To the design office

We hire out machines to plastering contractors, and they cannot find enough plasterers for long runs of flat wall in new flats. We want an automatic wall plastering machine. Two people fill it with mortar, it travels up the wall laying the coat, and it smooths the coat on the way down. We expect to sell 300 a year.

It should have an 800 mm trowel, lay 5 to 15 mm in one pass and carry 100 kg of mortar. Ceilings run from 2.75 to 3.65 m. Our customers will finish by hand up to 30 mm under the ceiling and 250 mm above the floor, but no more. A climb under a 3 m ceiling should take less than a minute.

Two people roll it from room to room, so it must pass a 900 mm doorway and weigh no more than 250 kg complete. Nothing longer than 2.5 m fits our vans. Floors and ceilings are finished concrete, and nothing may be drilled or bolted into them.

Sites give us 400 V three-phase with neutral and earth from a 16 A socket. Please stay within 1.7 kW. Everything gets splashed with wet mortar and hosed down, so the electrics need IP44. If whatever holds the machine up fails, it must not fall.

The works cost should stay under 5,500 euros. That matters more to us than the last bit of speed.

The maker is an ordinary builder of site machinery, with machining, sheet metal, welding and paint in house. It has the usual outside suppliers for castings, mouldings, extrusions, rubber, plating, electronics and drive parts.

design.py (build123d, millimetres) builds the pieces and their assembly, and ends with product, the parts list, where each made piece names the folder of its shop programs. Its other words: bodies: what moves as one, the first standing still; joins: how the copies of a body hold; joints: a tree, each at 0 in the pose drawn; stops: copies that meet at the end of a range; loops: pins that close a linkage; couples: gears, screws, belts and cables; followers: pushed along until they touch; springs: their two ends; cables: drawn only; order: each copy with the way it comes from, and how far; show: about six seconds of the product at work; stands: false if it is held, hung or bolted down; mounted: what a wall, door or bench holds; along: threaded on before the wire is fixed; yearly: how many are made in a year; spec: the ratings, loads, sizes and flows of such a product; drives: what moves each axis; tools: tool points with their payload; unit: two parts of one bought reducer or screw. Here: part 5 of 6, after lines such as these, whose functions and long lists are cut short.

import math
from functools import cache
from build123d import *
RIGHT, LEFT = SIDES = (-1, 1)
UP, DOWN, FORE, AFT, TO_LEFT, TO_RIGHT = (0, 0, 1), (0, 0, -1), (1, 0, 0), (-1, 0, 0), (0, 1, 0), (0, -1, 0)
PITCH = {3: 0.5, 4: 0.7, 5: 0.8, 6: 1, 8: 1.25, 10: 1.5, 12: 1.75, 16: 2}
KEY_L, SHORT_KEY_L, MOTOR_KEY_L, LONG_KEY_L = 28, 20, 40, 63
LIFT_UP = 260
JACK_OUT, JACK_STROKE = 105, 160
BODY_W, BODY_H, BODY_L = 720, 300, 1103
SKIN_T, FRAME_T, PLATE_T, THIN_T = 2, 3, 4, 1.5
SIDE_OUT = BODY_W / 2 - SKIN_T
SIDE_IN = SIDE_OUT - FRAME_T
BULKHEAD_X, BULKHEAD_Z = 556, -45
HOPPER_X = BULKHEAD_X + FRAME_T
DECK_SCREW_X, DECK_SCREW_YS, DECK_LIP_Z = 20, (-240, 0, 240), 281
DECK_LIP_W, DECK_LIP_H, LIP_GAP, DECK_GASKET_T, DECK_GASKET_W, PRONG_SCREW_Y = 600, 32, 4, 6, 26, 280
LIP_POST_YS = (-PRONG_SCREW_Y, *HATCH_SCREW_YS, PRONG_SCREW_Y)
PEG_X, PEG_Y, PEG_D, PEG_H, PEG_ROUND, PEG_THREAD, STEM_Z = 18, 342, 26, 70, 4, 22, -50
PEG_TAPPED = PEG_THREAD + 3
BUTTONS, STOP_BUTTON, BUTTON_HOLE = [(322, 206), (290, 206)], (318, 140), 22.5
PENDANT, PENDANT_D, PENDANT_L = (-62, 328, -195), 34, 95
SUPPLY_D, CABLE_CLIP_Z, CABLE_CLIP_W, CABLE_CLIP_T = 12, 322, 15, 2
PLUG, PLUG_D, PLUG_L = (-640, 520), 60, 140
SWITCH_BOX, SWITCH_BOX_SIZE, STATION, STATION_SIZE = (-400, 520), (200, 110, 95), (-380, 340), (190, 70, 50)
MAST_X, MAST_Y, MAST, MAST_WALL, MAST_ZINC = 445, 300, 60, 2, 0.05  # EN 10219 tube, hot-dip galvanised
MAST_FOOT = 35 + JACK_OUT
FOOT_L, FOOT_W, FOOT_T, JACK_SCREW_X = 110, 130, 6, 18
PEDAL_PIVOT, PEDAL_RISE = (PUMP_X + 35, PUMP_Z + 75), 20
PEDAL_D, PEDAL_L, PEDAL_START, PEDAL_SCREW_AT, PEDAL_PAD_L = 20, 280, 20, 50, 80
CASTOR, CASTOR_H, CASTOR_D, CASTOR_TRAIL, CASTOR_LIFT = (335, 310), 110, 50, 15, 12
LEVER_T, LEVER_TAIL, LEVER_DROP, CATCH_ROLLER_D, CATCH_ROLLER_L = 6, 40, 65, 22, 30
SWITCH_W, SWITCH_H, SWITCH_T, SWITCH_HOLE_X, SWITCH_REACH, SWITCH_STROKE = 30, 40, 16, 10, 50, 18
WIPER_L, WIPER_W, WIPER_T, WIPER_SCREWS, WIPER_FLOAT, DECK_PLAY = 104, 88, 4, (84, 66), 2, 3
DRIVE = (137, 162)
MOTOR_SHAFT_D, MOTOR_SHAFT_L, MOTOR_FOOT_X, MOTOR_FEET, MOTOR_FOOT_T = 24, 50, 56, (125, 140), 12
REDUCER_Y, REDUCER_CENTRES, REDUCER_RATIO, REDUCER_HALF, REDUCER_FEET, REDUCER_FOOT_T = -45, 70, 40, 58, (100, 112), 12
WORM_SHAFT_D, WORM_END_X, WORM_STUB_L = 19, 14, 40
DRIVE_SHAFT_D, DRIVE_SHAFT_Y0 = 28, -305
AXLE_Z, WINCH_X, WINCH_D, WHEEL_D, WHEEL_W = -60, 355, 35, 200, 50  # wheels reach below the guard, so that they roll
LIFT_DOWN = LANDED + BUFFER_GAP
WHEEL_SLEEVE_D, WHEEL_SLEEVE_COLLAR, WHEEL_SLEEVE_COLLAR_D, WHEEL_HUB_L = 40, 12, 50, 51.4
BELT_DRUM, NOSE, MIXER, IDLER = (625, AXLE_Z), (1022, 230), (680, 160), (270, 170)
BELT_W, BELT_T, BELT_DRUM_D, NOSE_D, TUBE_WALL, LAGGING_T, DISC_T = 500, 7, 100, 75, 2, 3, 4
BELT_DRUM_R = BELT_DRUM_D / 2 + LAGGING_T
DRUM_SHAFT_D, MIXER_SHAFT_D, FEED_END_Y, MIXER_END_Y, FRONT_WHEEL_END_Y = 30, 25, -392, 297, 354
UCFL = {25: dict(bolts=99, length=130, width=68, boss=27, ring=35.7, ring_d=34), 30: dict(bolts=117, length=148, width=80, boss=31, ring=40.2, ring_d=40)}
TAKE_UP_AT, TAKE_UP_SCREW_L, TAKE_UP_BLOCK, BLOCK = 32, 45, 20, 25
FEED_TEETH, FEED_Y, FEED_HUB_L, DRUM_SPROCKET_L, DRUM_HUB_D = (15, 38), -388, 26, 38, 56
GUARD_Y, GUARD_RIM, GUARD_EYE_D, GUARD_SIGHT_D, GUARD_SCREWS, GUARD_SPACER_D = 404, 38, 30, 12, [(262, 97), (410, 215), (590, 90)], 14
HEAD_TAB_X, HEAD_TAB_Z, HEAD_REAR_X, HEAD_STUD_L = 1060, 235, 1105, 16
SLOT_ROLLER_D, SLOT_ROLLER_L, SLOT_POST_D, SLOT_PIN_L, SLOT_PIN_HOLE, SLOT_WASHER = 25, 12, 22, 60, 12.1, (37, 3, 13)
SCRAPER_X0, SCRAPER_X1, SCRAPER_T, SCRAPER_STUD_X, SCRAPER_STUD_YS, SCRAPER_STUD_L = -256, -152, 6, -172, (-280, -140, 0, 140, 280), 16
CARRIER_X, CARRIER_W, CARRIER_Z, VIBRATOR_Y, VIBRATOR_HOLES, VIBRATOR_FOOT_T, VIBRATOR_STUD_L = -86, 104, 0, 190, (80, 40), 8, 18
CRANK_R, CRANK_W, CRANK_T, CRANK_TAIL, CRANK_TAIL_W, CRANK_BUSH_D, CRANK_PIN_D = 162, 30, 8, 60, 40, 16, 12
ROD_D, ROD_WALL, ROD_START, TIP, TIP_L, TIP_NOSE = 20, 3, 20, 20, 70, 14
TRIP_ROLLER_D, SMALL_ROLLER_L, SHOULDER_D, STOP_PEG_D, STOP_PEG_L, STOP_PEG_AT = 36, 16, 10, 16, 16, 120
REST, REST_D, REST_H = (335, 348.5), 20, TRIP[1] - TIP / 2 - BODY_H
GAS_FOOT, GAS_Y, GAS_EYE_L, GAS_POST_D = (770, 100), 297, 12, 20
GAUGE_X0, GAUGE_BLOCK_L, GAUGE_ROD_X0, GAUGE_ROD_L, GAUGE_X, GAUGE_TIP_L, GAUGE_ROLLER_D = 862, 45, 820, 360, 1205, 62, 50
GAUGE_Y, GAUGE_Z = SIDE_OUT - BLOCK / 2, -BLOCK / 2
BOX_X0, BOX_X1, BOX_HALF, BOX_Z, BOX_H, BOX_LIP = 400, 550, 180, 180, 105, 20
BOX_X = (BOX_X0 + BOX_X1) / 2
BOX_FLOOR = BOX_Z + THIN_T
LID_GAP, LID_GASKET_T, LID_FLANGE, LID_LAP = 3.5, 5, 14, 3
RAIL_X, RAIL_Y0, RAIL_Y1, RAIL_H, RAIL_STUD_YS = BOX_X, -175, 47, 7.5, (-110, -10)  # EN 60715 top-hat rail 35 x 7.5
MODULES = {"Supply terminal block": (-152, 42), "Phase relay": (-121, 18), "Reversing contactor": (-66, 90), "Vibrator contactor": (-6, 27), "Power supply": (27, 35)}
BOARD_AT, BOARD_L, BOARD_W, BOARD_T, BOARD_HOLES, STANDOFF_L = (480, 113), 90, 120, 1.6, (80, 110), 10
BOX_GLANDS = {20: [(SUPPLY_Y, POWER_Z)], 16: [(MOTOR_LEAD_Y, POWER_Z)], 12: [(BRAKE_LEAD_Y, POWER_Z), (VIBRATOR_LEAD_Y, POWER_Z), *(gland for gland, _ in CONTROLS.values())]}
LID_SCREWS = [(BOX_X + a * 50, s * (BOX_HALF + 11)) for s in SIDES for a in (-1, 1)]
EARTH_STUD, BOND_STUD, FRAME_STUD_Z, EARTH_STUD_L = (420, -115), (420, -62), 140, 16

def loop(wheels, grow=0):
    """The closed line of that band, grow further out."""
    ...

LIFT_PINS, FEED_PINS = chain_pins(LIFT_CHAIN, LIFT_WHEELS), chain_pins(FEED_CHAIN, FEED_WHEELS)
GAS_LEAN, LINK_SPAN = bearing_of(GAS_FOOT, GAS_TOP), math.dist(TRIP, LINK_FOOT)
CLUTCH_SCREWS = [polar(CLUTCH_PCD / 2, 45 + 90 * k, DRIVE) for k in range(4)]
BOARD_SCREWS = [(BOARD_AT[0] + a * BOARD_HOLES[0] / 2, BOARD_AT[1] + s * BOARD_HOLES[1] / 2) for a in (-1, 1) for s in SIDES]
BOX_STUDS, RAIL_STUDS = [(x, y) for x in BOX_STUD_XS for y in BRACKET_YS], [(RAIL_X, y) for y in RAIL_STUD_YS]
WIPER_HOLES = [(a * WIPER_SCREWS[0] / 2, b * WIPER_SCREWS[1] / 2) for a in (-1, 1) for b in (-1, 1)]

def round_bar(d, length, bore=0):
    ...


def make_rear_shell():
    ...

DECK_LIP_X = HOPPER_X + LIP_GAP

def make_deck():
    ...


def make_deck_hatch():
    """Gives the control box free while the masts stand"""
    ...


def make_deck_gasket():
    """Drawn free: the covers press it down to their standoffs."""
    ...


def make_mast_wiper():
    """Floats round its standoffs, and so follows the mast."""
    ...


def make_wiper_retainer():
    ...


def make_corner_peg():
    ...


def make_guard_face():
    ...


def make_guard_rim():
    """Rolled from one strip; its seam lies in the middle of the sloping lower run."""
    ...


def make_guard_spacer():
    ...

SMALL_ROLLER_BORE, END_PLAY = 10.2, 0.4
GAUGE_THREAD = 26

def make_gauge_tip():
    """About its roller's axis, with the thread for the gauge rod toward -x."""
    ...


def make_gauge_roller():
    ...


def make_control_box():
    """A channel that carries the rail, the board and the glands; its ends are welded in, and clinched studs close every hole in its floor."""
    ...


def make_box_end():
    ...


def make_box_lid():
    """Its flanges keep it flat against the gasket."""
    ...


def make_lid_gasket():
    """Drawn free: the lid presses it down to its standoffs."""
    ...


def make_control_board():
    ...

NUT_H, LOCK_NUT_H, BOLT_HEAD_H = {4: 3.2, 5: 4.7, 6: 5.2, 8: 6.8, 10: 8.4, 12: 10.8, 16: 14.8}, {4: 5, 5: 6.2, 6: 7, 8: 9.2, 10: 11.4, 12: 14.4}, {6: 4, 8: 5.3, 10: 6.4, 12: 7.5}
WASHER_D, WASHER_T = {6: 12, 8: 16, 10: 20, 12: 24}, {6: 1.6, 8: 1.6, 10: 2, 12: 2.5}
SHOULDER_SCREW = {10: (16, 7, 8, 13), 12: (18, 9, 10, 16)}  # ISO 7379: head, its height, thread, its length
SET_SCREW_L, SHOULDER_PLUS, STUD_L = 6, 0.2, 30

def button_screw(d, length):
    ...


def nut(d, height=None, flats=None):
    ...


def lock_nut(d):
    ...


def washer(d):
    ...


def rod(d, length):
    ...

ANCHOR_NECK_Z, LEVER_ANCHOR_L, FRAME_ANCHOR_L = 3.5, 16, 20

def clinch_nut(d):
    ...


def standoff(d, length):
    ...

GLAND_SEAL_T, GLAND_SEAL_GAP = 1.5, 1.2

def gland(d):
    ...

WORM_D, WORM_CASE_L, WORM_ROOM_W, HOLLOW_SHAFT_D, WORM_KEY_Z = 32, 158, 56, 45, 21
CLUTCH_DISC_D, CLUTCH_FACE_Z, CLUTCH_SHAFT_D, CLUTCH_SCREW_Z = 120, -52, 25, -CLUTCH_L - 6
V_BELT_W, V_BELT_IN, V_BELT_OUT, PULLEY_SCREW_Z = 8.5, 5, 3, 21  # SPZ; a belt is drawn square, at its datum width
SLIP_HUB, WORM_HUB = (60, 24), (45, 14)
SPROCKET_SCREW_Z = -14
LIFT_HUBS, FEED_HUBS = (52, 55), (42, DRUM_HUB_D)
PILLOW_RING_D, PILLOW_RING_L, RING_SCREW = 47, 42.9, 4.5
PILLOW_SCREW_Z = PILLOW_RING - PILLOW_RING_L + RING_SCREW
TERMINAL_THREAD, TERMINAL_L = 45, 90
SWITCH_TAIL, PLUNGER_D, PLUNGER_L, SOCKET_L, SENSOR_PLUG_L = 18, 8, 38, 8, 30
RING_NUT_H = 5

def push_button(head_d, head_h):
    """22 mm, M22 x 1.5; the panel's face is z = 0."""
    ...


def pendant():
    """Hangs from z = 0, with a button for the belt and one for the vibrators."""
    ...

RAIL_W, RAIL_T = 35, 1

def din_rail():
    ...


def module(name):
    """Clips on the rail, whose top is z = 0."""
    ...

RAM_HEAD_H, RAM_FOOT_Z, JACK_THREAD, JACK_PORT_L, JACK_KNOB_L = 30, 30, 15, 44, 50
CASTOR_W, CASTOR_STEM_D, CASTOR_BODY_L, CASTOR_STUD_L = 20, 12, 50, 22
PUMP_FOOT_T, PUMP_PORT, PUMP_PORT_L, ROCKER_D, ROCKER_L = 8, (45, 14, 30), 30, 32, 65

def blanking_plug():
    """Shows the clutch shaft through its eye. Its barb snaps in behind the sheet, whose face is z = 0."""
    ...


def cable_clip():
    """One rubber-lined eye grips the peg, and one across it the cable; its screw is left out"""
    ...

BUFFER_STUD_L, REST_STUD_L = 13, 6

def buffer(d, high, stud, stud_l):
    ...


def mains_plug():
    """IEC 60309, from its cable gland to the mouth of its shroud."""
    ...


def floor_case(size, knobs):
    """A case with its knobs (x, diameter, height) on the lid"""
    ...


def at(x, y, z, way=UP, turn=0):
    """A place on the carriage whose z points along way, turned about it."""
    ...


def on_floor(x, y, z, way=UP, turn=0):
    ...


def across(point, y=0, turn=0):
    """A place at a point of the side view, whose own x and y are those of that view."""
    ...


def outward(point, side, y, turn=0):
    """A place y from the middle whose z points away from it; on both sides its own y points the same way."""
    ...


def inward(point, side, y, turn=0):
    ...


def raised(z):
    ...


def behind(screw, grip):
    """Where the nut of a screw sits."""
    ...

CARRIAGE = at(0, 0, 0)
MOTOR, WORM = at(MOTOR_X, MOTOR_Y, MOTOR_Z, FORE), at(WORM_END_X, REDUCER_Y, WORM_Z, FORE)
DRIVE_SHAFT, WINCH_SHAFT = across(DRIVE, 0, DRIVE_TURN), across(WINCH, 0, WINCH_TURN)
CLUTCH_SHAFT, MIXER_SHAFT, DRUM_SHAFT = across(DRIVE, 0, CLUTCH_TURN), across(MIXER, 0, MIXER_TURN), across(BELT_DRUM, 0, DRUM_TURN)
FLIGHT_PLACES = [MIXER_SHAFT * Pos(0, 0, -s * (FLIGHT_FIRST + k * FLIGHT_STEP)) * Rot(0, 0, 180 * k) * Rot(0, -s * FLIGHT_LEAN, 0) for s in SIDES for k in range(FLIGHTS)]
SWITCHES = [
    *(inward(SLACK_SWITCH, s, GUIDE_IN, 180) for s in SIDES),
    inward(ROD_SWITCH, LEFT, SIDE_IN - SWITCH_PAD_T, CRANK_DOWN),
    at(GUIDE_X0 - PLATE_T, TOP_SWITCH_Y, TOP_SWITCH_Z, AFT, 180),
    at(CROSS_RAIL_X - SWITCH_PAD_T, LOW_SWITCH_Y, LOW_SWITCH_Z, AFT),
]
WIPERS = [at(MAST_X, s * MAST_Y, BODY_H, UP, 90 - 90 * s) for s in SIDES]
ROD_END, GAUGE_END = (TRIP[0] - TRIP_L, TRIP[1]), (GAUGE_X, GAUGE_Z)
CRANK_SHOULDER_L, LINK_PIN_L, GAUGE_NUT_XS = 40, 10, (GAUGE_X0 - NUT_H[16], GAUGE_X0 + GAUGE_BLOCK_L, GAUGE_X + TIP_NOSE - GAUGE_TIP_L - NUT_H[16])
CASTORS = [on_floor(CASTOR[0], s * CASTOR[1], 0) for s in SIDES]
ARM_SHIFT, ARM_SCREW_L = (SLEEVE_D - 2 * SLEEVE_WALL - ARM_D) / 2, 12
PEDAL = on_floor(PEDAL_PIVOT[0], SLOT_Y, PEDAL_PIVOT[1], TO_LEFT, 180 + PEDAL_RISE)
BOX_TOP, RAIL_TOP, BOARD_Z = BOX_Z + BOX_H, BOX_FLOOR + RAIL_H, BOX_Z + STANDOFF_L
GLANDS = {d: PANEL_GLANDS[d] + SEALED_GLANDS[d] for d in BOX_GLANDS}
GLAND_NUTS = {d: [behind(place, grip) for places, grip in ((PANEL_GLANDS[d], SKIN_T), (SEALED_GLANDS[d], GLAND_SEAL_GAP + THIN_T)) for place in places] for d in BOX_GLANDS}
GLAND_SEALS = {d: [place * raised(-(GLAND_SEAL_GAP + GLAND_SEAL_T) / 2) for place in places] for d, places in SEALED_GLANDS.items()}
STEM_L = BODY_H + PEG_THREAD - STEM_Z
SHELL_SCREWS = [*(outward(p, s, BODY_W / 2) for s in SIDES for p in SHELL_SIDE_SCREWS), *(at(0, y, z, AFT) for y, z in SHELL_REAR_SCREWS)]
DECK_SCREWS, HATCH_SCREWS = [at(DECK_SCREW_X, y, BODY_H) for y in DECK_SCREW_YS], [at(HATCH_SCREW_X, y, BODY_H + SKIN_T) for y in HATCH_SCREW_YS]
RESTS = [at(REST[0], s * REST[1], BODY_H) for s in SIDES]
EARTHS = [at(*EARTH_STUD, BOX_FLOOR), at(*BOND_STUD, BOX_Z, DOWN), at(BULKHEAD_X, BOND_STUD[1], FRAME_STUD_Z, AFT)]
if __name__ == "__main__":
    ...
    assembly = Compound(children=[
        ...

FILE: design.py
        *[across(GAUGE_END, s * GAUGE_Y) * make_gauge_tip() for s in SIDES],  # Gauge tip
        *[outward(GAUGE_END, s, SIDE_OUT + END_PLAY / 2) * make_gauge_roller() for s in SIDES],  # Gauge roller
        at(0, 0, BOX_Z) * make_control_box(),  # Control box-1
        *[at(BOX_X, 0, BOX_Z, UP, 90 - 90 * s) * make_box_end() for s in SIDES],  # Box end
        *[at(x, y, BOX_TOP - THIN_T) * standoff(5, THIN_T + LID_GAP) for x, y in LID_SCREWS],  # Lid standoff
        *[at(x, y, BOX_Z) * standoff(3, STANDOFF_L) for x, y in BOARD_SCREWS],  # Board standoff
        at(*BOARD_AT, BOARD_Z) * make_control_board(),  # Control board-1
        *[at(x, y, BOARD_Z + BOARD_T) * button_screw(3, 6) for x, y in BOARD_SCREWS],  # Board screw
        at(RAIL_X, 0, BOX_FLOOR) * din_rail(),  # DIN rail-1
        *[at(x, y, BOX_Z) * round_bar(4, 8) for x, y in RAIL_STUDS],  # Rail stud
        *[at(x, y, BOX_FLOOR + RAIL_T) * lock_nut(4) for x, y in RAIL_STUDS],  # Rail nut
        *[at(x, y, BOX_FLOOR, DOWN) * round_bar(6, 12) for x, y in BOX_STUDS],  # Box stud
        *[at(x, y, BOX_Z - FRAME_T, DOWN) * lock_nut(6) for x, y in BOX_STUDS],  # Box nut
        at(RAIL_X, MODULES["Supply terminal block"][0], RAIL_TOP) * module("Supply terminal block"),  # Supply terminal block-1
        at(RAIL_X, MODULES["Phase relay"][0], RAIL_TOP) * module("Phase relay"),  # Phase relay-1
        at(RAIL_X, MODULES["Reversing contactor"][0], RAIL_TOP) * module("Reversing contactor"),  # Reversing contactor-1
        at(RAIL_X, MODULES["Vibrator contactor"][0], RAIL_TOP) * module("Vibrator contactor"),  # Vibrator contactor-1
        at(RAIL_X, MODULES["Power supply"][0], RAIL_TOP) * module("Power supply"),  # Power supply-1
        *[place * raised(-THIN_T) * round_bar(6, EARTH_STUD_L) for place in EARTHS[:2]],  # Earth stud
        EARTHS[2] * round_bar(6, EARTH_STUD_L),  # Frame earth stud-1
        *[place * washer(6) for place in EARTHS],  # Earth washer
        *[place * raised(WASHER_T[6] + k * NUT_H[6]) * nut(6) for place in EARTHS for k in (0, 1)],  # Earth nut
        *[place * gland(20) for place in GLANDS[20]],  # Supply gland
        *[place * nut(20, 5, 26) for place in GLAND_NUTS[20]],  # Supply gland nut
        *[place * gland(16) for place in GLANDS[16]],  # Large gland
        *[place * nut(16, 5, 22) for place in GLAND_NUTS[16]],  # Large gland nut
        *[place * gland(12) for place in GLANDS[12]],  # Small gland
        *[place * nut(12, 5, 17) for place in GLAND_NUTS[12]],  # Small gland nut
        *[place * round_bar(25, GLAND_SEAL_T, 20) for place in GLAND_SEALS[20]],  # Supply gland seal
        *[place * round_bar(20, GLAND_SEAL_T, 16) for place in GLAND_SEALS[16]],  # Large gland seal
        *[place * round_bar(16, GLAND_SEAL_T, 12) for place in GLAND_SEALS[12]],  # Small gland seal
        at(BOX_X, 0, BOX_TOP + (LID_GAP - LID_GASKET_T) / 2) * make_lid_gasket(),  # Lid gasket-1
        at(BOX_X, 0, BOX_TOP + LID_GAP) * make_box_lid(),  # Box lid-1
        *[at(x, y, BOX_TOP + LID_GAP + THIN_T) * button_screw(5, 8) for x, y in LID_SCREWS],  # Lid screw
        CARRIAGE * make_rear_shell(),  # Rear shell-1
        *[screw * button_screw(6, 10) for screw in SHELL_SCREWS],  # Shell screw
        *[behind(screw, SKIN_T + FRAME_T) * clinch_nut(6) for screw in SHELL_SCREWS],  # Shell nut
        *[at(0, y, z, AFT) * push_button(23, 12) for y, z in BUTTONS],  # Push button
        at(0, *STOP_BUTTON, AFT) * push_button(32, 24),  # Emergency stop button-1
        *[at(SKIN_T, y, z, FORE) * round_bar(28, RING_NUT_H, 22) for y, z in (*BUTTONS, STOP_BUTTON)],  # Button ring nut
        at(*PENDANT) * pendant(),  # Pendant switch-1
        on_floor(*PLUG, PLUG_D / 2, AFT) * mains_plug(),  # Mains plug-1
        on_floor(*SWITCH_BOX, 0) * floor_case(SWITCH_BOX_SIZE, [(-45, 50, 22), (45, 18, 6)]),  # Switch box-1
        on_floor(*STATION, 0) * floor_case(STATION_SIZE, [(-65, 40, 28), (-15, 28, 10), (25, 28, 10), (65, 28, 20)]),  # Hand station-1
        CARRIAGE * make_deck(),  # Deck-1
        at(HOPPER_X + (LIP_GAP - DECK_GASKET_T) / 2, 0, DECK_LIP_Z, FORE) * make_deck_gasket(),  # Deck gasket-1
        *[screw * button_screw(6, 10) for screw in DECK_SCREWS],  # Deck screw
        *[behind(screw, SKIN_T + FRAME_T) * clinch_nut(6) for screw in DECK_SCREWS],  # Deck nut
        CARRIAGE * make_deck_hatch(),  # Deck hatch-1
        *[screw * button_screw(6, 10) for screw in HATCH_SCREWS],  # Hatch screw
        *[behind(screw, 2 * SKIN_T) * clinch_nut(6) for screw in HATCH_SCREWS],  # Hatch nut
        *[at(BULKHEAD_X, y, DECK_LIP_Z, FORE) * standoff(6, FRAME_T + LIP_GAP) for y in LIP_POST_YS],  # Drip edge standoff
        *[at(DECK_LIP_X + SKIN_T, y, DECK_LIP_Z, FORE) * button_screw(6, 8) for y in LIP_POST_YS],  # Drip edge screw
        *[rest * buffer(REST_D, REST_H, 5, REST_STUD_L) for rest in RESTS],  # Rod buffer
        *[behind(rest, SKIN_T) * clinch_nut(5) for rest in RESTS],  # Rod buffer nut

        *[place * Pos(x, y, -SKIN_T) * standoff(5, SKIN_T + WIPER_T) for place in WIPERS for x, y in WIPER_HOLES],  # Wiper standoff
        *[place * make_mast_wiper() for place in WIPERS],  # Mast wiper
        *[place * raised(WIPER_T) * make_wiper_retainer() for place in WIPERS],  # Wiper retainer
        *[place * Pos(x, y, WIPER_T + THIN_T) * button_screw(5, 8) for place in WIPERS for x, y in WIPER_HOLES],  # Wiper screw
        *[at(PEG_X, s * PEG_Y, BODY_H) * make_corner_peg() for s in SIDES],  # Corner peg
        *[at(PEG_X, s * PEG_Y, STEM_Z + STEM_L) * rod(10, STEM_L) for s in SIDES],  # Peg stem
        *[at(PEG_X, s * PEG_Y, 0, DOWN) * lock_nut(10) for s in SIDES],  # Peg nut
        at(PEG_X, PEG_Y, CABLE_CLIP_Z) * cable_clip(),  # Cable clip-1
        across((0, 0), THIN_T - GUARD_Y) * make_guard_face(),  # Guard face-1
        across((0, 0), THIN_T - GUARD_Y + GUARD_RIM) * make_guard_rim(),  # Guard rim-1
        *[across(p, -SIDE_OUT) * make_guard_spacer() for p in GUARD_SCREWS],  # Guard spacer
        *[across(p, -GUARD_Y) * button_screw(6, 55) for p in GUARD_SCREWS],  # Guard screw
        *[inward(p, RIGHT, SIDE_IN) * clinch_nut(6) for p in GUARD_SCREWS],  # Guard nut
        across(DRIVE, -GUARD_Y) * blanking_plug(),  # Guard plug-1
    ])


# ---------------------------------------------------------------- parts list

STEEL, S355, C45, ALLOY, STAINLESS = "mild steel S235", "structural steel S355", "steel C45", "alloy steel 42CrMo4", "stainless steel 304"
NYLON, ACETAL, RUBBER, BRONZE = "PA6", "acetal (POM)", "rubber EPDM", "phosphor bronze"
YELLOW, BLACK, GREY, ZINC, WHITE = "#f0c814 paint", "black paint", "dark grey paint", "zinc steel", "#ece8dc plastic"


def thread(d, start, end, male=False, pitch=None):
    return {"male": male, "d": d, "pitch": pitch or PITCH[d], "from": list(start), "to": list(end)}


def set_screw_thread(bore, hub_d, z):
    return [thread(6, (hub_d / 2, 0, z), (bore / 2, 0, z))]


def made(body, count, material, finish=None, **more):
    """body: one for all copies, one with {} for the copy's number, or a list."""
    return body, count, {"material": material, "finish": finish or material, **more}


def bought(body, count, what, material=None, grams=None, finish=None, **more):
    given = {"material": material, "grams": grams, "finish": finish or ("zinc flake" if what.startswith(("ISO", "ROD")) else None)}
    return body, count, {"bought": what, **{k: v for k, v in given.items() if v}, **more}


def shoulder(body, count, d, length, grams):
    size, reach = SHOULDER_SCREW[d][2:]
    return bought(body, count, f"ISO 7379 shoulder screw {d} x {length} M{size}, with thread lock", ALLOY, grams, "blackened steel", threads=[thread(size, (0, 0, 0), (0, 0, -reach), True)])


def weld_stud(body, count, d, length, material):
    return bought(body, count, f"ISO 13918 weld stud M{d} x {length}", material, round(d * d * length / 160), "steel", threads=[thread(d, (0, 0, length), (0, 0, 1), True)])


def key(body, count, width, height, length):
    return bought(body, count, f"DIN 6885 A parallel key {width} x {height} x {length}", C45, round(width * height * length / 140), "steel")


CAR, PAIR, IRON = "carriage", len(SIDES), "cast iron"
MOTOR_NAME = "motor IEC 90L B3, 1.5 kW, 400 V, 3.5 A, 1400 rpm, 10 N m"
REDUCER_NAME = "worm gear reducer size 70, 40:1, hollow output 28, with spring-applied brake 12 N m on the worm, 400 V rectifier and hand release"
CLUTCH_NAME = "housed electromagnetic clutch 80 N m, 24 V 25 W"
JACK_NAME = "single-acting hydraulic cylinder 36 x 160, 100 bar, spring return, with check valve in its port and release knob"
CASTOR_NAME = "spring-loaded swivel castor 50, preload 300 N, travel 12, stud M12"
PUMP_NAME = "two-speed hydraulic foot pump 100 bar, relief valve set to 60 bar, with 0.4 litre tank, return spring, check and release valves"
SWITCH_NAME = "spring-return plunger limit switch, stroke 18, IP67, 24 V 3 A, with M12 socket"
GAS_NAME = "gas spring 8/19, 300 N, stroke 100, with eyes"
REAR_WHEEL, FRONT_WHEEL = (f"solid rubber wheel 200 x 50, hub bored to a plain bearing of {d}" for d in (WHEEL_SLEEVE_D, DRUM_SHAFT_D))
PILLOW_NAME, DRUM_BEARING_NAME, MIXER_BEARING_NAME = "pillow block bearing UCP207", "flange bearing UCFL206", "flange bearing UCFL205"
RING_STEEL, BOTH_PULLEYS, BOTH_FEEDS = "bearing steel 100Cr6", ["motor rotor", "worm"], ["clutch output", "mixer"]
BOTH_CATCHES, RODS = ["catch 1", "catch 1", "catch 2", "catch 2"], ["right trip rod", "left trip rod"]
PANEL_THREAD, GLAND_SIZES = [thread(22, (0, 0, 0), (0, 0, -14), True, 1.5)], {"Supply": 20, "Large": 16, "Small": 12}

# Screws without a lock nut go in with thread lock, except those of mast joints and wall arms, which are set on site
PARTS = {
    # Base and jacks
    "Foot plate": made("base", 3, STEEL, BLACK),
    **{name: made("base", 1, STEEL, BLACK) for name in ("Base tie", "Base spur", "Pump plate", "Buffer post")},
    "Buffer": bought("base", 1, "rubber buffer 30 x 15 with M8 stud", "rubber NR", 20, "black rubber", threads=[thread(8, (0, 0, 0), (0, 0, -BUFFER_STUD_L), True)]),
    **{name: made("base", PAIR, STEEL, BLACK) for name in ("Hold-off post", "Castor bracket")},
    "Castor housing": bought("base", PAIR, CASTOR_NAME, STEEL, 170, ZINC, threads=[thread(12, (0, 0, CASTOR_STUD_L), (0, 0, 0), True)]),
    "Castor fork": bought("castor {}", PAIR, CASTOR_NAME, STEEL, 130, ZINC),
    "Castor wheel": bought("castor wheel {}", PAIR, CASTOR_NAME, "PA6", 40, "black plastic"),
    "Castor nut": bought("base", PAIR, "ISO7040 M12"),
    "Jack barrel": bought("base", PAIR, JACK_NAME, STEEL, 2000, BLACK, threads=[thread(6, (a * JACK_SCREW_X, 0, 0), (a * JACK_SCREW_X, 0, JACK_THREAD)) for a in (-1, 1)]),
    "Jack ram": bought("masts", PAIR, JACK_NAME, C45, 2000, "chrome"),
    "Jack screw": bought("base", 4, "ISO10642 M6x16"),
    "Jack pin": bought("masts", PAIR, "ISO 8752 spring pin 12 x 60", "spring steel", 35, "blackened steel"),
    "Foot pump": bought("base", 1, PUMP_NAME, IRON, 3100, GREY),
    "Pump rocker": bought("pedal", 1, PUMP_NAME, "cast steel", 450, GREY, threads=[thread(6, (PEDAL_SCREW_AT, ROCKER_D / 2, 0), (PEDAL_SCREW_AT, PEDAL_D / 2, 0))]),
    "Pump screw": bought("base", 2, "ISO7380 M8x16"),
    "Pedal bar": made("pedal", 1, S355, BLACK),
    "Pedal pad": made("pedal", 1, STEEL, BLACK),
    "Pedal set screw": bought("pedal", 1, "ISO4026 M6x6"),
    # Masts and top frame
    **{name: made("masts", PAIR, S355, ZINC) for name in ("Mast", "Mast extension", "Joint spigot")},
    "Mast collar": made("masts", PAIR, STEEL, ZINC),
    **{name: made("masts", PAIR, STEEL, BLACK) for name in ("Top spigot", "Ceiling bar", "Arm sleeve", "Rope lug")},
    "Mast screw": bought("masts", 6, "ISO7380 M6x10"),
    "Spigot nut": bought("masts", 6, "CLINCH M6"),
    **{name: made("masts", 1, STEEL, BLACK) for name in ("Top beam", "Striker plate")},
    "Striker screw": bought("masts", 1, "ISO4017 M8x50"),
    "Striker nut": bought("masts", 2, "ISO4032 M8"),
    "Bar cap": made("masts", 4, STEEL, BLACK),
    "Wall arm": made("masts", PAIR, ALLOY, GREY),
    "Arm pad": bought("masts", PAIR, "rubber ferrule for 14 mm rod", "rubber NR", 9, "black rubber"),
    "Arm clamp screw": bought("masts", PAIR, f"ISO4017 M6x{ARM_SCREW_L}"),
    "Rope terminal": bought("masts", PAIR, "swaged M8 stud terminal of the 5 mm rope", "stainless steel 316", 30, "stainless steel", threads=[thread(8, (0, 0, 0), (0, 0, -TERMINAL_THREAD), True)]),
    "Rope nut": bought("masts", 4, "ISO4032 M8"),
    # Frame
    **{name: made(CAR, 1, STEEL, YELLOW) for name in ("Right side plate", "Left side plate", "Top angle", "Left sill", "Right sill", "Spine", "Tray rib", "Tray rail", "Drive tray", "Belt guard", "Bulkhead", "Right hopper cheek", "Left hopper cheek", "Right trough wall", "Left trough wall", "Slider bed", "Front tie")},
    "Conduit bush": bought(CAR, 4, "ribbed end bush for 12 mm conduit", "PA6", 0.3, "black plastic"),
    **{name: made(CAR, PAIR, STEEL, YELLOW) for name in ("Guide end", "Hopper corner", "Nose shelf", "Gas spring post", "Slot post", "Strut", "Gauge block", "Stop peg", "Box bracket", "Conduit")},
    "Switch pad": made(CAR, 2, STEEL, YELLOW),
    "Cross rail": made(CAR, 1, S355, YELLOW),
    "Bearer": made(CAR, PAIR, S355, YELLOW),
    "Take-up block": made(CAR, PAIR, STEEL, YELLOW, threads=[thread(8, (0, 0, TAKE_UP_BLOCK / 2), (0, 0, -TAKE_UP_BLOCK / 2))]),
    "Guide plate": made(CAR, 4, STEEL, YELLOW),
    "Bearing stud": bought(CAR, 8, "ISO 13918 weld stud M12 x 30", STEEL, 26, "steel", threads=[thread(12, (0, 0, 0), (0, 0, 5 - STUD_L), True)]),
    # Guides and catches
    "Guide roller": made("guide roller {}", 8, NYLON, WHITE),
    "Roller sleeve": made(CAR, 8, STAINLESS),
    "Roller washer": bought(CAR, 8, "DIN 7349 heavy washer M10", STEEL, 13, ZINC),
    "Roller bolt": bought(CAR, 8, "ISO4017 M10x100"),
    "Roller nut": bought(CAR, 8, "ISO4032 M10"),
    "Catch shaft": made("catch {}", PAIR, ALLOY, ZINC),
    "Catch lever": made("catch {}", PAIR, STEEL, ZINC),
    "Catch cam": made(BOTH_CATCHES, 4, ALLOY, "blackened steel"),
    "Cam pin": bought(BOTH_CATCHES, 4, "ISO 8752 spring pin 5 x 30", "spring steel", 3, "blackened steel"),
    "Catch clip": bought("catch {}", PAIR, "DIN6799 12"),
    "Catch roller": made("catch roller {}", PAIR, ACETAL, "black plastic"),
    "Catch roller screw": shoulder("catch {}", PAIR, SHOULDER_D, CATCH_ROLLER_L, 34),
    "Catch roller nut": bought("catch {}", PAIR, "ISO4032 M8"),
    "Lever anchor pin": bought("catch {}", PAIR, f"DIN 1469 grooved pin with neck 6 x {LEVER_ANCHOR_L}", STEEL, 3, ZINC),
    "Frame anchor pin": bought(CAR, PAIR, f"DIN 1469 grooved pin with neck 6 x {FRAME_ANCHOR_L}", STEEL, 4, ZINC),
    "Catch spring": made(CAR, PAIR, STAINLESS),
    "Limit switch": bought(CAR, len(SWITCHES), SWITCH_NAME, "zinc", 50, "dark grey plastic", threads=[thread(12, (0, -SWITCH_TAIL - SOCKET_L, SWITCH_T / 2), (0, -SWITCH_TAIL, SWITCH_T / 2), True, 1)]),
    "Switch plunger": bought("plunger {}", len(SWITCHES), SWITCH_NAME, STAINLESS, 10, "stainless steel"),
    "Switch screw": bought(CAR, 2 * len(SWITCHES), "ISO7380 M4x20"),
    "Sensor plug": bought(CAR, len(SWITCHES), "M12 sensor plug, A-coded, IP67, 24 V 4 A", "PA6", 12, "black plastic", threads=[thread(12, (0, 0, 0), (0, 0, SOCKET_L + 1), pitch=1)]),
    # Lift drive
    "Motor stator": bought(CAR, 1, MOTOR_NAME, "aluminium A380", 10700, "#46606e paint"),
    "Motor rotor": bought("motor rotor", 1, MOTOR_NAME, C45, 4800, "steel"),
    "Motor washer": bought(CAR, 4, "ISO7089 M8"),
    "Motor bolt": bought(CAR, 4, "ISO4017 M8x30"),
    "Motor nut": bought(CAR, 4, "ISO7040 M8"),
    "Motor pulley": bought("motor rotor", 1, "two-groove V-belt pulley SPZ 80 on a slip hub set to 4.5 N m, bore 24", IRON, 1100, "blackened steel", threads=set_screw_thread(MOTOR_SHAFT_D, SLIP_HUB[0], PULLEY_SCREW_Z)),
    "Motor key": key("motor rotor", 1, 8, 7, MOTOR_KEY_L),
    "Worm pulley": bought("worm", 1, "two-groove V-belt pulley SPZ 125, bore 19", IRON, 1600, "blackened steel", threads=set_screw_thread(WORM_SHAFT_D, WORM_HUB[0], PULLEY_SCREW_Z)),
    "Worm key": key("worm", 1, 6, 6, KEY_L),
    "Pulley set screw": bought(BOTH_PULLEYS, 2, "ISO4026 M6x6"),
    "V-belt": bought(CAR, 2, "V-belt XPZ 662", "rubber CR", 50, "black rubber"),
    "Reducer case": bought(CAR, 1, REDUCER_NAME, "aluminium A380", 6800, "#46606e paint"),
    "Reducer worm": bought("worm", 1, REDUCER_NAME, "case-hardening steel 16MnCr5", 850, "steel"),
    "Reducer wheel": bought("drive shaft", 1, REDUCER_NAME, BRONZE, 2600, "steel"),
    "Reducer bolt": bought(CAR, 4, "ISO4017 M10x30"),
    "Reducer nut": bought(CAR, 4, "ISO7040 M10"),
    "Drive shaft": made("drive shaft", 1, C45, "steel"),
    "Drive key": key("drive shaft", 2, 8, 7, KEY_L),
    "Reducer key": key("drive shaft", 1, 8, 7, LONG_KEY_L),
    "Drive sprocket": bought("drive shaft", 1, "sprocket 10B-1, 17 hardened teeth, bore 28", C45, 620, "blackened steel", threads=set_screw_thread(DRIVE_SHAFT_D, LIFT_HUBS[0], SPROCKET_SCREW_Z)),
    "Drive set screw": bought("drive shaft", 2, "ISO4026 M6x6"),
    "Clutch housing": bought(CAR, 1, CLUTCH_NAME, "aluminium A356", 3200, GREY, threads=[thread(8, (x - DRIVE[0], z - DRIVE[1], 0), (x - DRIVE[0], z - DRIVE[1], -20)) for x, z in CLUTCH_SCREWS]),
    "Clutch rotor": bought("drive shaft", 1, CLUTCH_NAME, STEEL, 1250, "steel", threads=set_screw_thread(DRIVE_SHAFT_D, HOLLOW_SHAFT_D, CLUTCH_SCREW_Z)),
    "Clutch armature": bought("clutch output", 1, CLUTCH_NAME, STEEL, 1150, "steel"),
    "Clutch washer": bought(CAR, 4, "ISO7089 M8"),
    "Clutch screw": bought(CAR, 4, "ISO7380 M8x20"),
    "Lift chain": bought(CAR, 1, f"roller chain 10B-1, {len(LIFT_PINS)} links with its connecting link", C45, 950, "blackened steel"),
    "Winch shaft": made("winch", 1, C45, "blackened steel"),
    "Winch key": key("winch", 3, 10, 8, KEY_L),
    "Pillow block": bought(CAR, PAIR, PILLOW_NAME, IRON, 1300, GREY),
    "Pillow ring": bought("winch", PAIR, PILLOW_NAME, RING_STEEL, 260, "steel", threads=set_screw_thread(WINCH_D, PILLOW_RING_D, PILLOW_SCREW_Z)),
    "Winch set screw": bought("winch", 3, "ISO4026 M6x6"),
    "Pillow washer": bought(CAR, 4, "ISO7089 M12"),
    "Pillow bolt": bought(CAR, 4, "ISO4017 M12x35"),
    "Winch sprocket": bought("winch", 1, "sprocket 10B-1, 32 hardened teeth, bore 35", C45, 1620, "blackened steel", threads=set_screw_thread(WINCH_D, LIFT_HUBS[1], SPROCKET_SCREW_Z)),
    "Winch spacer": made("winch", 1, STEEL, ZINC),
    "Wheel sleeve": made("winch", PAIR, STEEL, ZINC),
    "Rear wheel": bought("rear wheel {}", PAIR, REAR_WHEEL, "PA6", 450, "black plastic"),
    "Rear tyre": bought("rear wheel {}", PAIR, REAR_WHEEL, "rubber NR", 1000, "black rubber"),
    "Rope drum": made("winch", PAIR, C45, ZINC),
    # Each rope is one length from drum to terminal; its turns are this piece and its free run a cable
    "Wound rope": bought("winch", PAIR, "steel wire rope 5 mm 6 x 19, 14 kN, 4.15 m", "stainless steel 316", 385, "steel"),
    "Rope set screw": bought("winch", PAIR, "ISO4026 M8x8"),
    "End washer": made(["drive shaft", "winch", "winch", "belt drum"], 4, STEEL, ZINC),
    "End screw": bought(["drive shaft", "winch", "winch", "belt drum"], 4, "ISO4017 M10x20"),
    # Feed
    "Drum shaft": made("belt drum", 1, C45, ZINC),
    "Drum core": made("belt drum", 1, STEEL, ZINC),
    "Drum pin": bought("belt drum", 1, "ISO 8752 spring pin 10 x 40", "spring steel", 16, "blackened steel"),
    "Drum tube": made("belt drum", 1, STEEL, ZINC),
    "Drum disc": made("belt drum", PAIR, STEEL, ZINC),
    "Drum lagging": bought("belt drum", 1, "rubber lagging sleeve 100 x 106 x 500", "rubber NR", 560, "black rubber"),
    "Drum bearing": bought(CAR, PAIR, DRUM_BEARING_NAME, IRON, 800, GREY),
    "Drum bearing ring": bought("belt drum", PAIR, DRUM_BEARING_NAME, RING_STEEL, 160, "steel", threads=set_screw_thread(DRUM_SHAFT_D, UCFL[30]["ring_d"], UCFL[30]["ring"] - RING_SCREW)),
    "Drum key": key("belt drum", 1, 8, 7, KEY_L),
    "Drum sprocket": bought("belt drum", 1, "sprocket 08B-1, 38 teeth, bore 30", C45, 1400, "blackened steel", threads=set_screw_thread(DRUM_SHAFT_D, FEED_HUBS[1], SPROCKET_SCREW_Z)),
    "Drum set screw": bought("belt drum", 3, "ISO4026 M6x6"),
    "Front wheel": bought("front wheel {}", PAIR, FRONT_WHEEL, "PA6", 430, WHITE),
    "Front tyre": bought("front wheel {}", PAIR, FRONT_WHEEL, "rubber NR", 1000, "dark grey rubber"),
    "Mixer shaft": made("mixer", 1, C45, ZINC),
    "Mixer tube": made("mixer", 1, STEEL, ZINC),
    "Mixer flight": made("mixer", len(FLIGHT_PLACES), STEEL, ZINC),
    "Mixer pin": bought("mixer", 1, "ISO 8752 spring pin 8 x 32", "spring steel", 9, "blackened steel"),
    "V-ring seal": bought("mixer", PAIR, "V-ring seal 25 A", "rubber NBR", 2, "black rubber"),
    "Mixer bearing": bought(CAR, PAIR, MIXER_BEARING_NAME, IRON, 520, GREY),
    "Mixer bearing ring": bought("mixer", PAIR, MIXER_BEARING_NAME, RING_STEEL, 110, "steel", threads=set_screw_thread(MIXER_SHAFT_D, UCFL[25]["ring_d"], UCFL[25]["ring"] - RING_SCREW)),
    "Mixer set screw": bought("mixer", 3, "ISO4026 M6x6"),
    "Bearing washer": bought(CAR, 8, "ISO7089 M12"),
    "Bearing nut": bought(CAR, 8, "ISO7040 M12"),
    "Feed key": key(BOTH_FEEDS, 2, 8, 7, SHORT_KEY_L),
    "Feed sprocket": bought(BOTH_FEEDS, 2, "sprocket 08B-1, 15 teeth, bore 25", C45, 260, "blackened steel", threads=set_screw_thread(MIXER_SHAFT_D, FEED_HUBS[0], SPROCKET_SCREW_Z)),
    "Clutch set screw": bought("clutch output", 1, "ISO4026 M6x6"),
    "Idler stud": made(CAR, 1, C45, ZINC),
    "Idler washer": bought(CAR, 1, "ISO7089 M10"),
    "Idler screw": bought(CAR, 1, "ISO4017 M10x20"),
    "Idler sprocket": bought("idler", 1, "idler sprocket 08B-1, 15 teeth, with bronze bush 16", C45, 260, "blackened steel"),
    "Idler clip": bought(CAR, 1, "DIN6799 12"),
    "Feed chain": bought(CAR, 1, f"roller chain 08B-1, {len(FEED_PINS)} links with its connecting link", C45, 1100, "blackened steel"),
    "Nose tube": made("nose roller", 1, STEEL, ZINC),
    "Nose cap": made("nose roller", PAIR, STEEL, ZINC),
    "Nose bearing outer ring": bought("nose roller", PAIR, "BEARING 6204"),
    "Nose bearing inner ring": bought(CAR, PAIR, "BEARING 6204"),
    "Nose axle": made(CAR, 1, C45, ZINC),
    "Nose sleeve": made(CAR, 1, STEEL, ZINC),
    "Nose spacer": made(CAR, PAIR, STEEL, ZINC),
    "Nose washer": bought(CAR, PAIR, "DIN 988 support washer 20 x 28 x 2", "spring steel", 5, "steel"),
    "Nose screw": bought(CAR, PAIR, "ISO4017 M10x40"),
    "Take-up screw": bought(CAR, PAIR, f"ISO4017 M8x{TAKE_UP_SCREW_L}"),
    "Take-up nut": bought(CAR, PAIR, "ISO4032 M8"),
    "Feed belt": bought(CAR, 1, f"ribbed conveyor belt 500 x 4 x {loop([(*BELT_DRUM, BELT_DRUM_R), (*NOSE, NOSE_D / 2)]).length:.0f}, ribs 3 high, closed by a recessed hinge fastener", "rubber NR", 3100, "#77705f rubber"),
    "Side skirt": made(CAR, PAIR, RUBBER, "black rubber"),
    "Skirt clamp": made(CAR, PAIR, STAINLESS),
    "Skirt screw": bought(CAR, 6, "ISO7380 M6x20"),
    "Skirt nut": bought(CAR, 6, "CLINCH M6"),
    "Rear lip": made(CAR, 1, RUBBER, "black rubber"),
    "Lip clamp": made(CAR, 1, STAINLESS),
    "Lip screw": bought(CAR, 4, "ISO7380 M6x20"),
    "Lip nut": bought(CAR, 4, "CLINCH M6"),
    # Head, trowel and trip rods
    **{name: made(CAR, 1, STAINLESS) for name in ("Right head cheek", "Left head cheek")},
    "Head stud": weld_stud(CAR, 4, 8, HEAD_STUD_L, STEEL),
    "Head nut": bought(CAR, 4, "ISO7040 M8"),
    "Lower head screw": bought(CAR, 4, "ISO7380 M8x16"),
    "Slide rail": made(CAR, PAIR, STAINLESS),
    "Slide rail screw": bought(CAR, 6, "ISO7380 M5x12"),
    **{name: made("slide", 1, ACETAL, "black plastic") for name in ("Right trowel shoe", "Left trowel shoe")},
    "Smoothing plate": made("slide", 1, STAINLESS),
    "Smoothing knife": made("slide", 1, "stainless spring steel 301", "stainless steel"),
    "Knife screw": bought("slide", 5, "ISO7380 M5x12"),
    "Knife nut": bought("slide", 5, "ISO7040 M5"),
    "Shoe screw": bought("slide", 4, "ISO7380 M5x16"),
    **{name: made("trowel", 1, STAINLESS) for name in ("Trowel plate", "Vibrator carrier", "Scraper clamp")},
    **{name: made("trowel", PAIR, STAINLESS) for name in ("Trowel rib", "Pivot pin", "Gas spring boss")},
    "Scraper": made("trowel", 1, RUBBER, "black rubber"),
    "Scraper stud": weld_stud("trowel", 5, 5, SCRAPER_STUD_L, STAINLESS),
    "Scraper nut": bought("trowel", 5, "ISO7040 M5"),
    "Vibrator": bought("trowel", PAIR, "vibrator motor 230 V 30 W, IP65", "aluminium A380", 1300, "#46606e paint"),
    "Vibrator stud": weld_stud("trowel", 8, 6, VIBRATOR_STUD_L, STAINLESS),
    "Vibrator nut": bought("trowel", 8, "ISO7040 M6"),
    "Slot pin": shoulder(CAR, PAIR, CRANK_PIN_D, SLOT_PIN_L, 78),
    "Slot pin washer": bought(CAR, PAIR, "ISO 7093 wide washer M12", STEEL, 22, "blackened steel"),
    "Slot roller": made("slot roller {}", PAIR, BRONZE),
    "Slot roller washer": bought(CAR, PAIR, "ISO7089 M12"),
    "Slot pin nut": bought(CAR, PAIR, "ISO7040 M10"),
    **{name: made(RODS, PAIR, STEEL, GREY) for name in ("Trip crank", "Rod tip")},
    "Trip rod": made(RODS, PAIR, S355, GREY),
    "Rod buffer": bought(CAR, PAIR, "rubber buffer 20 x 12 with M5 stud", "rubber NR", 7, "black rubber", threads=[thread(5, (0, 0, 0), (0, 0, -REST_STUD_L), True)]),
    "Rod buffer nut": bought(CAR, PAIR, "CLINCH M5"),
    "Crank bush": made(RODS, PAIR, BRONZE),
    "Crank spacer": made(CAR, PAIR, STAINLESS),
    "Crank pin": shoulder(CAR, PAIR, CRANK_PIN_D, CRANK_SHOULDER_L, 60),
    "Crank nut": bought(CAR, PAIR, "ISO7040 M10"),
    **{name: made("link {}", PAIR, STEEL, ZINC) for name in ("Trowel link", "Link boss")},
    "Link washer": bought(RODS, PAIR, "DIN 988 support washer 10 x 16 x 1.2", STAINLESS, 1, "stainless steel"),
    "Upper link pin": shoulder(RODS, PAIR, SHOULDER_D, LINK_PIN_L, 21),
    "Lower link pin": shoulder("link {}", PAIR, SHOULDER_D, LINK_PIN_L, 21),
    "Trip roller": made("trip roller {}", PAIR, NYLON, WHITE),
    "Roller screw": shoulder([*RODS, CAR, CAR], 4, SHOULDER_D, SMALL_ROLLER_L, 25),
    "Gas spring rod": bought("gas rod {}", PAIR, GAS_NAME, C45, 90, "chrome"),
    "Gas spring cylinder": bought("gas cylinder {}", PAIR, GAS_NAME, STEEL, 180, BLACK),
    "Gas spring pin": shoulder("trowel", PAIR, SHOULDER_D, GAS_EYE_L, 22),
    "Gas spring clip": bought(CAR, PAIR, "DIN6799 8"),
    "Gauge rod": bought(CAR, PAIR, f"ROD M16x{GAUGE_ROD_L}"),  # grade 8.8
    "Gauge nut": bought(CAR, 6, "ISO4032 M16"),
    "Gauge tip": made(CAR, PAIR, STEEL, GREY, threads=[thread(16, (TIP_NOSE - GAUGE_TIP_L, 0, 0), (TIP_NOSE - GAUGE_TIP_L + GAUGE_THREAD, 0, 0)), thread(8, (0, 0, BLOCK / 2), (0, 0, -BLOCK / 2))]),
    "Gauge roller": made("gauge roller {}", PAIR, ACETAL, "black plastic"),
    # Electrics
    "Control box": made(CAR, 1, "steel DC01", "light grey paint"),
    "Box end": made(CAR, PAIR, "steel DC01", "light grey paint"),
    "Lid standoff": bought(CAR, 4, f"STANDOFF M5x{THIN_T + LID_GAP:g}"),
    "Board standoff": bought(CAR, 4, f"STANDOFF M3x{STANDOFF_L}"),
    "Control board": made(CAR, 1, "FR4", "green plastic"),
    "Board screw": bought(CAR, 4, "ISO7380 M3x6"),
    "DIN rail": bought(CAR, 1, f"EN 60715 top-hat rail 35 x 7.5 x {RAIL_Y1 - RAIL_Y0}", STEEL, 77, ZINC),
    "Rail stud": bought(CAR, 2, "STUD M4x8"),
    "Rail nut": bought(CAR, 2, "ISO10511 M4"),
    "Box stud": bought(CAR, 4, "STUD M6x12"),
    "Box nut": bought(CAR, 4, "ISO7040 M6"),
    "Supply terminal block": bought(CAR, 1, "rail terminal block, ten ways of 1.5 mm2, 500 V 17.5 A", "PA6", 80, "light grey plastic"),
    "Phase relay": bought(CAR, 1, "phase sequence and phase failure relay 400 V, contact 5 A", "PA6", 90, "light grey plastic"),
    "Reversing contactor": bought(CAR, 1, "interlocked reversing contactor 400 V 9 A with auxiliary contacts for the brake, coils 24 V DC 3 W", "PA6", 520, "dark grey plastic"),
    "Vibrator contactor": bought(CAR, 1, "two-pole contactor 230 V 6 A, coil 24 V DC 2 W", "PA6", 130, "dark grey plastic"),
    "Power supply": bought(CAR, 1, "rail power supply 230 V to 24 V 2.5 A, fused", "PA6", 200, "dark grey plastic"),
    "Earth stud": bought(CAR, 2, f"STUD M6x{EARTH_STUD_L}"),
    "Frame earth stud": weld_stud(CAR, 1, 6, EARTH_STUD_L, STEEL),
    "Earth washer": bought(CAR, 3, "ISO7089 M6"),
    "Earth nut": bought(CAR, 6, "ISO4032 M6"),
    "Supply gland": bought(CAR, len(GLANDS[20]), "cable gland M20 x 1.5 for 7 to 13 mm, IP68", "PA6", 10, "dark grey plastic", threads=[thread(20, (0, 0, 0), (0, 0, -8), True, 1.5)]),
    "Large gland": bought(CAR, len(GLANDS[16]), "GLAND M16"),
    "Small gland": bought(CAR, len(GLANDS[12]), "GLAND M12"),
    **{f"{size} gland nut": bought(CAR, len(GLANDS[d]), f"gland lock nut M{d} x 1.5", "PA6", 1, "dark grey plastic", threads=[thread(d, (0, 0, 0), (0, 0, 5), pitch=1.5)]) for size, d in GLAND_SIZES.items()},
    **{f"{size} gland seal": bought(CAR, len(BOX_GLANDS[d]), f"flat sealing washer for M{d} gland", RUBBER, 0.2, "black rubber") for size, d in GLAND_SIZES.items()},
    "Lid gasket": made(CAR, 1, "foam", "black rubber"),  # closed-cell EPDM
    "Box lid": made(CAR, 1, "steel DC01", "light grey paint"),
    "Lid screw": bought(CAR, 4, "ISO7380 M5x8"),
    "Push button": bought(CAR, 2, "push button switch 22 mm IP65, 24 V 3 A", "PA6", 25, "black plastic", threads=PANEL_THREAD),
    "Emergency stop button": bought(CAR, 1, "latching emergency stop switch 22 mm IP65, 24 V 3 A", "PA6", 35, "#c0281e plastic", threads=PANEL_THREAD),
    "Button ring nut": bought(CAR, 3, "ring nut M22 x 1.5", "PA6", 1.5, "black plastic", threads=[thread(22, (0, 0, 0), (0, 0, RING_NUT_H), pitch=1.5)]),
    "Pendant switch": bought("pendant", 1, "two-button pendant switch IP65, 24 V 1 A", "ABS", 60, "white plastic"),
    # These three lie loose on the floor, and are counted with the base
    "Mains plug": bought("base", 1, "IEC 60309 five-pole mains plug with phase inverter, 400 V 16 A IP44", "PA6", 170, "#c0281e plastic"),
    "Switch box": bought("base", 1, "enclosed main switch 400 V 16 A IP55, with 30 mA earth leakage breaker, motor breaker 2.5 to 4 A with overload, and undervoltage release", "PC", 1100, "light grey plastic"),
    "Hand station": bought("base", 1, "hand control station IP65 with latching emergency stop switch, buttons for up and down and spring-return key switch, 400 V 3 A", "PC", 350, "#f0c814 plastic"),
    # Covers
    **{name: made(CAR, 1, STEEL, YELLOW) for name in ("Rear shell", "Deck", "Deck hatch", "Guard face", "Guard rim")},
    **{f"{cover} screw": bought(CAR, count, "ISO7380 M6x10") for cover, count in (("Shell", 11), ("Deck", 3), ("Hatch", 3))},
    **{f"{cover} nut": bought(CAR, count, "CLINCH M6") for cover, count in (("Shell", 11), ("Deck", 3), ("Hatch", 3), ("Guard", 3))},
    "Drip edge screw": bought(CAR, 5, "ISO7380 M6x8"),
    "Drip edge standoff": bought(CAR, 5, f"STANDOFF M6x{FRAME_T + LIP_GAP}"),
    "Deck gasket": made(CAR, 1, "foam", "black rubber"),  # closed-cell EPDM
    "Mast wiper": made(CAR, PAIR, RUBBER, "black rubber"),
    "Wiper standoff": bought(CAR, 8, f"STANDOFF M5x{SKIN_T + WIPER_T}"),
    "Wiper retainer": made(CAR, PAIR, "steel DC01", YELLOW),
    "Wiper screw": bought(CAR, 8, "ISO7380 M5x8"),
    "Corner peg": made(CAR, PAIR, NYLON, WHITE, threads=[thread(10, (0, 0, 0), (0, 0, PEG_TAPPED))]),
    "Peg stem": bought(CAR, PAIR, f"ROD M10x{STEM_L}"),
    "Peg nut": bought(CAR, PAIR, "ISO7040 M10"),
    "Cable clip": bought(CAR, 1, "rubber-lined cable clamp for a 26 mm post and 12 mm cable", "PA6", 12, "white plastic"),
    "Guard spacer": made(CAR, 3, STEEL, YELLOW),
    "Guard screw": bought(CAR, 3, "ISO7380 M6x55"),
    "Guard plug": bought(CAR, 1, "snap-in blanking plug 30", "LDPE", 4, "black plastic"),
}


def copies(*names):
    """Each name is one copy, or a piece with all its copies."""
    return [copy for name in names for copy in ([f"{name}-{k + 1}" for k in range(PARTS[name][1])] if name in PARTS else [name])]


def some(name, *numbers):
    return [f"{name}-{k}" for k in numbers]


BODIES = {}
for part, (body, count, _) in PARTS.items():
    for k, copy in enumerate(copies(part)):
        BODIES.setdefault(body[k] if isinstance(body, list) else body.format(k + 1), []).append(copy)


# ---------------------------------------------------------------- joins and joints


def join(how, firsts, seconds):
    """Copy by copy; the shorter list is shared out among the longer."""
    a, b = (copies(*([names] if isinstance(names, str) else names)) for names in (firsts, seconds))
    count = max(len(a), len(b))
    return [[a[k * len(a) // count], b[k * len(b) // count], how] for k in range(count)]


SIDE_PLATES, CHEEKS, TROUGH_WALLS, HEAD_CHEEKS, SHOES = ([f"{hand} {name}" for hand in ("Right", "Left")] for name in ("side plate", "hopper cheek", "trough wall", "head cheek", "trowel shoe"))
NUMBERED = list(enumerate(SIDES, 1))

# MIG on plain steel, TIG on stainless steel, drawn arc for the studs
WELDS = [
    *((name, some("Foot plate", 1, 2)) for name in ("Base tie", "Hold-off post", "Castor bracket")), ("Base spur", ["Base tie", "Foot plate-3", "Pump plate", "Buffer post"]), ("Pedal bar", "Pedal pad"),
    ("Mast", "Mast collar"), ("Mast extension", "Joint spigot"), ("Top beam", ["Top spigot", "Ceiling bar", "Rope lug"]), ("Ceiling bar", some("Bar cap", 1, 3, 2, 4)), ("Ceiling bar", "Arm sleeve"), ("Ceiling bar-2", "Striker plate"),
    *((SIDE_PLATES, name) for name in ("Top angle", "Cross rail", "Bulkhead", "Guide end", "Hopper corner", "Gas spring post", "Slot post", "Strut", "Gauge block", "Front tie", "Stop peg", "Head stud", CHEEKS, ["Right sill", "Left sill"])),
    ("Left side plate", ["Drive tray", "Tray rail", "Conduit", "Switch pad-1"]), ("Cross rail", "Switch pad-2"), ("Spine", ["Left sill", "Cross rail", "Drive tray"]), ("Tray rib", ["Left sill", "Tray rail", "Cross rail", "Drive tray"]), ("Drive tray", ["Tray rail", "Cross rail"]), ("Belt guard", ["Drive tray", "Left sill"]),
    ("Cross rail", "Bearer"), ("Bulkhead", ["Bearer", "Guide plate", "Box bracket", "Frame earth stud", *CHEEKS]), ("Guide end", "Guide plate"), (CHEEKS, "Slider bed"), (CHEEKS, "Hopper corner"),
    *((TROUGH_WALLS, name) for name in ("Hopper corner", "Nose shelf", "Gas spring post", "Slot post", "Strut")), (CHEEKS, "Nose shelf"), ("Hopper corner", "Nose shelf"),
    (CHEEKS, "Take-up block"), ("Gauge block", "Front tie"), (CHEEKS, some("Bearing stud", 1, 2, 5, 6, 3, 4, 7, 8)), ("Catch shaft", "Catch lever"),
    ("Drum core", "Drum disc"), ("Drum tube", "Drum disc"), ("Nose tube", "Nose cap"), ("Mixer tube", "Mixer flight"),
    ("Trowel plate", ["Trowel rib", "Vibrator carrier", "Scraper stud"]), ("Vibrator carrier", ["Trowel rib", "Vibrator stud"]), ("Trowel rib", "Pivot pin"), ("Trowel rib", "Gas spring boss"),
    ("Trip rod", "Trip crank"), ("Trip rod", "Rod tip"), ("Trowel link", "Link boss"),
    ("Control box", "Box end"), ("Guard face", ["Guard rim", "Guard spacer"]),
]
# Clinched into single pieces, before these are welded or fitted; with the side they come from
CLINCHED = {
    "Bulkhead-1": [(["Lip nut", "Drip edge standoff"], AFT)],
    "Right side plate-1": [([*some("Shell nut", 1, 2, 3), "Guard nut"], TO_LEFT)],
    "Left side plate-1": [(some("Shell nut", 4, 5, 6), TO_RIGHT)],
    "Right sill-1": [(some("Shell nut", 7, 8), FORE)],
    "Left sill-1": [(some("Shell nut", 9, 10), FORE)],
    "Top angle-1": [("Shell nut-11", FORE), ("Deck nut", DOWN)],
    "Right hopper cheek-1": [(some("Skirt nut", 1, 2, 3), TO_RIGHT)],
    "Left hopper cheek-1": [(some("Skirt nut", 4, 5, 6), TO_LEFT)],
    "Deck-1": [(["Wiper standoff", "Hatch nut", "Rod buffer nut"], DOWN)],
    "Control box-1": [(["Board standoff", "Rail stud", "Earth stud-1"], DOWN), (["Box stud", "Earth stud-2"], UP)],
    **{f"Box end-{k}": [(some("Lid standoff", 2 * k - 1, 2 * k), DOWN)] for k in (1, 2)},
    **{f"Top spigot-{k}": [(f"Spigot nut-{k + 4}", (0, s, 0))] for k, s in NUMBERED},
}
PRESSED = [
    ("Jack pin", "Mast"), ("Arm pad", "Wall arm"), ("Cam pin", "Catch shaft"), ("Mixer pin", "Mixer shaft"), ("Drum pin", "Drum shaft"), ("V-ring seal", "Mixer shaft"),
    ("Lever anchor pin", "Catch lever"), ("Frame anchor pin", some("Guide plate", 1, 3)), ("Nose bearing outer ring", "Nose cap"), ("Crank bush", "Trip crank"),
    ("Conduit bush", "Conduit"), (some("Spigot nut", 1, 3, 2, 4), "Joint spigot"), *((nuts, sheet) for sheet, sets in CLINCHED.items() for nuts, _ in sets),
]


def point(place):
    return [round(v, 2) for v in place.position]


def way_of(place, axis=UP):
    return [round(v, 4) for v in (place * Pos(*axis)).position - place.position]


def hinge(name, on, where, axis=TO_LEFT, moves=None, **more):
    return {"name": name, "type": "hinge", "on": on, "moves": moves or name, "at": point(where), "axis": list(axis), **more}


def slide(name, on, moves, where, axis, travel, **more):
    return {"name": name, "type": "slide", "on": on, "moves": moves, "at": point(where), "axis": list(axis), "range": travel, **more}


GAS_WAY = [round(v, 5) for v in (math.cos(math.radians(GAS_LEAN)), 0, math.sin(math.radians(GAS_LEAN)))]

# What a spanner sets and locks has no joint (gauge rods, wall arms, striker, take-up, idler, motor, head, knife)
JOINTS = [
    slide("mast clamp", "base", "masts", on_floor(MAST_X, 0, MAST_FOOT), UP, [-JACK_OUT, JACK_STROKE - JACK_OUT]),
    slide("lift", "masts", CAR, at(MAST_X, 0, BODY_H / 2), UP, [-LIFT_DOWN, LIFT_UP]),
    # With the jacks released, the castors' springs lift base and masts clear of the floor, upright in the carriage's guides; the clamp presses them home. They swivel too
    *(slide(f"castor {k}", "base", f"castor {k}", place, DOWN, [0, CASTOR_LIFT], holds_by="load") for k, place in enumerate(CASTORS, 1)),
    *(hinge(f"castor wheel {k}", f"castor {k}", place * Pos(-CASTOR_TRAIL, 0, CASTOR_D / 2)) for k, place in enumerate(CASTORS, 1)),
    hinge("pedal", "base", PEDAL, TO_RIGHT, range=[0, PEDAL_RISE], holds_by=["Pump rocker-1", "Foot pump-1"]),  # the pump's own spring lifts it after each stroke
    {"name": "pendant", "type": "ball", "on": CAR, "moves": "pendant", "at": point(at(*PENDANT)), "axis": list(UP), "slack": True},  # it hangs on its cord
    hinge("winch", CAR, WINCH_SHAFT),
    hinge("drive shaft", CAR, across(DRIVE, REDUCER_Y)),
    hinge("worm", CAR, WORM, FORE),
    hinge("motor rotor", CAR, MOTOR, FORE),
    hinge("feed belt", CAR, DRUM_SHAFT, moves="belt drum"),
    hinge("clutch output", CAR, across(DRIVE, -SIDE_IN)),
    hinge("mixer", CAR, MIXER_SHAFT),
    hinge("idler", CAR, across(IDLER, FEED_Y)),
    hinge("nose roller", CAR, across(NOSE)),
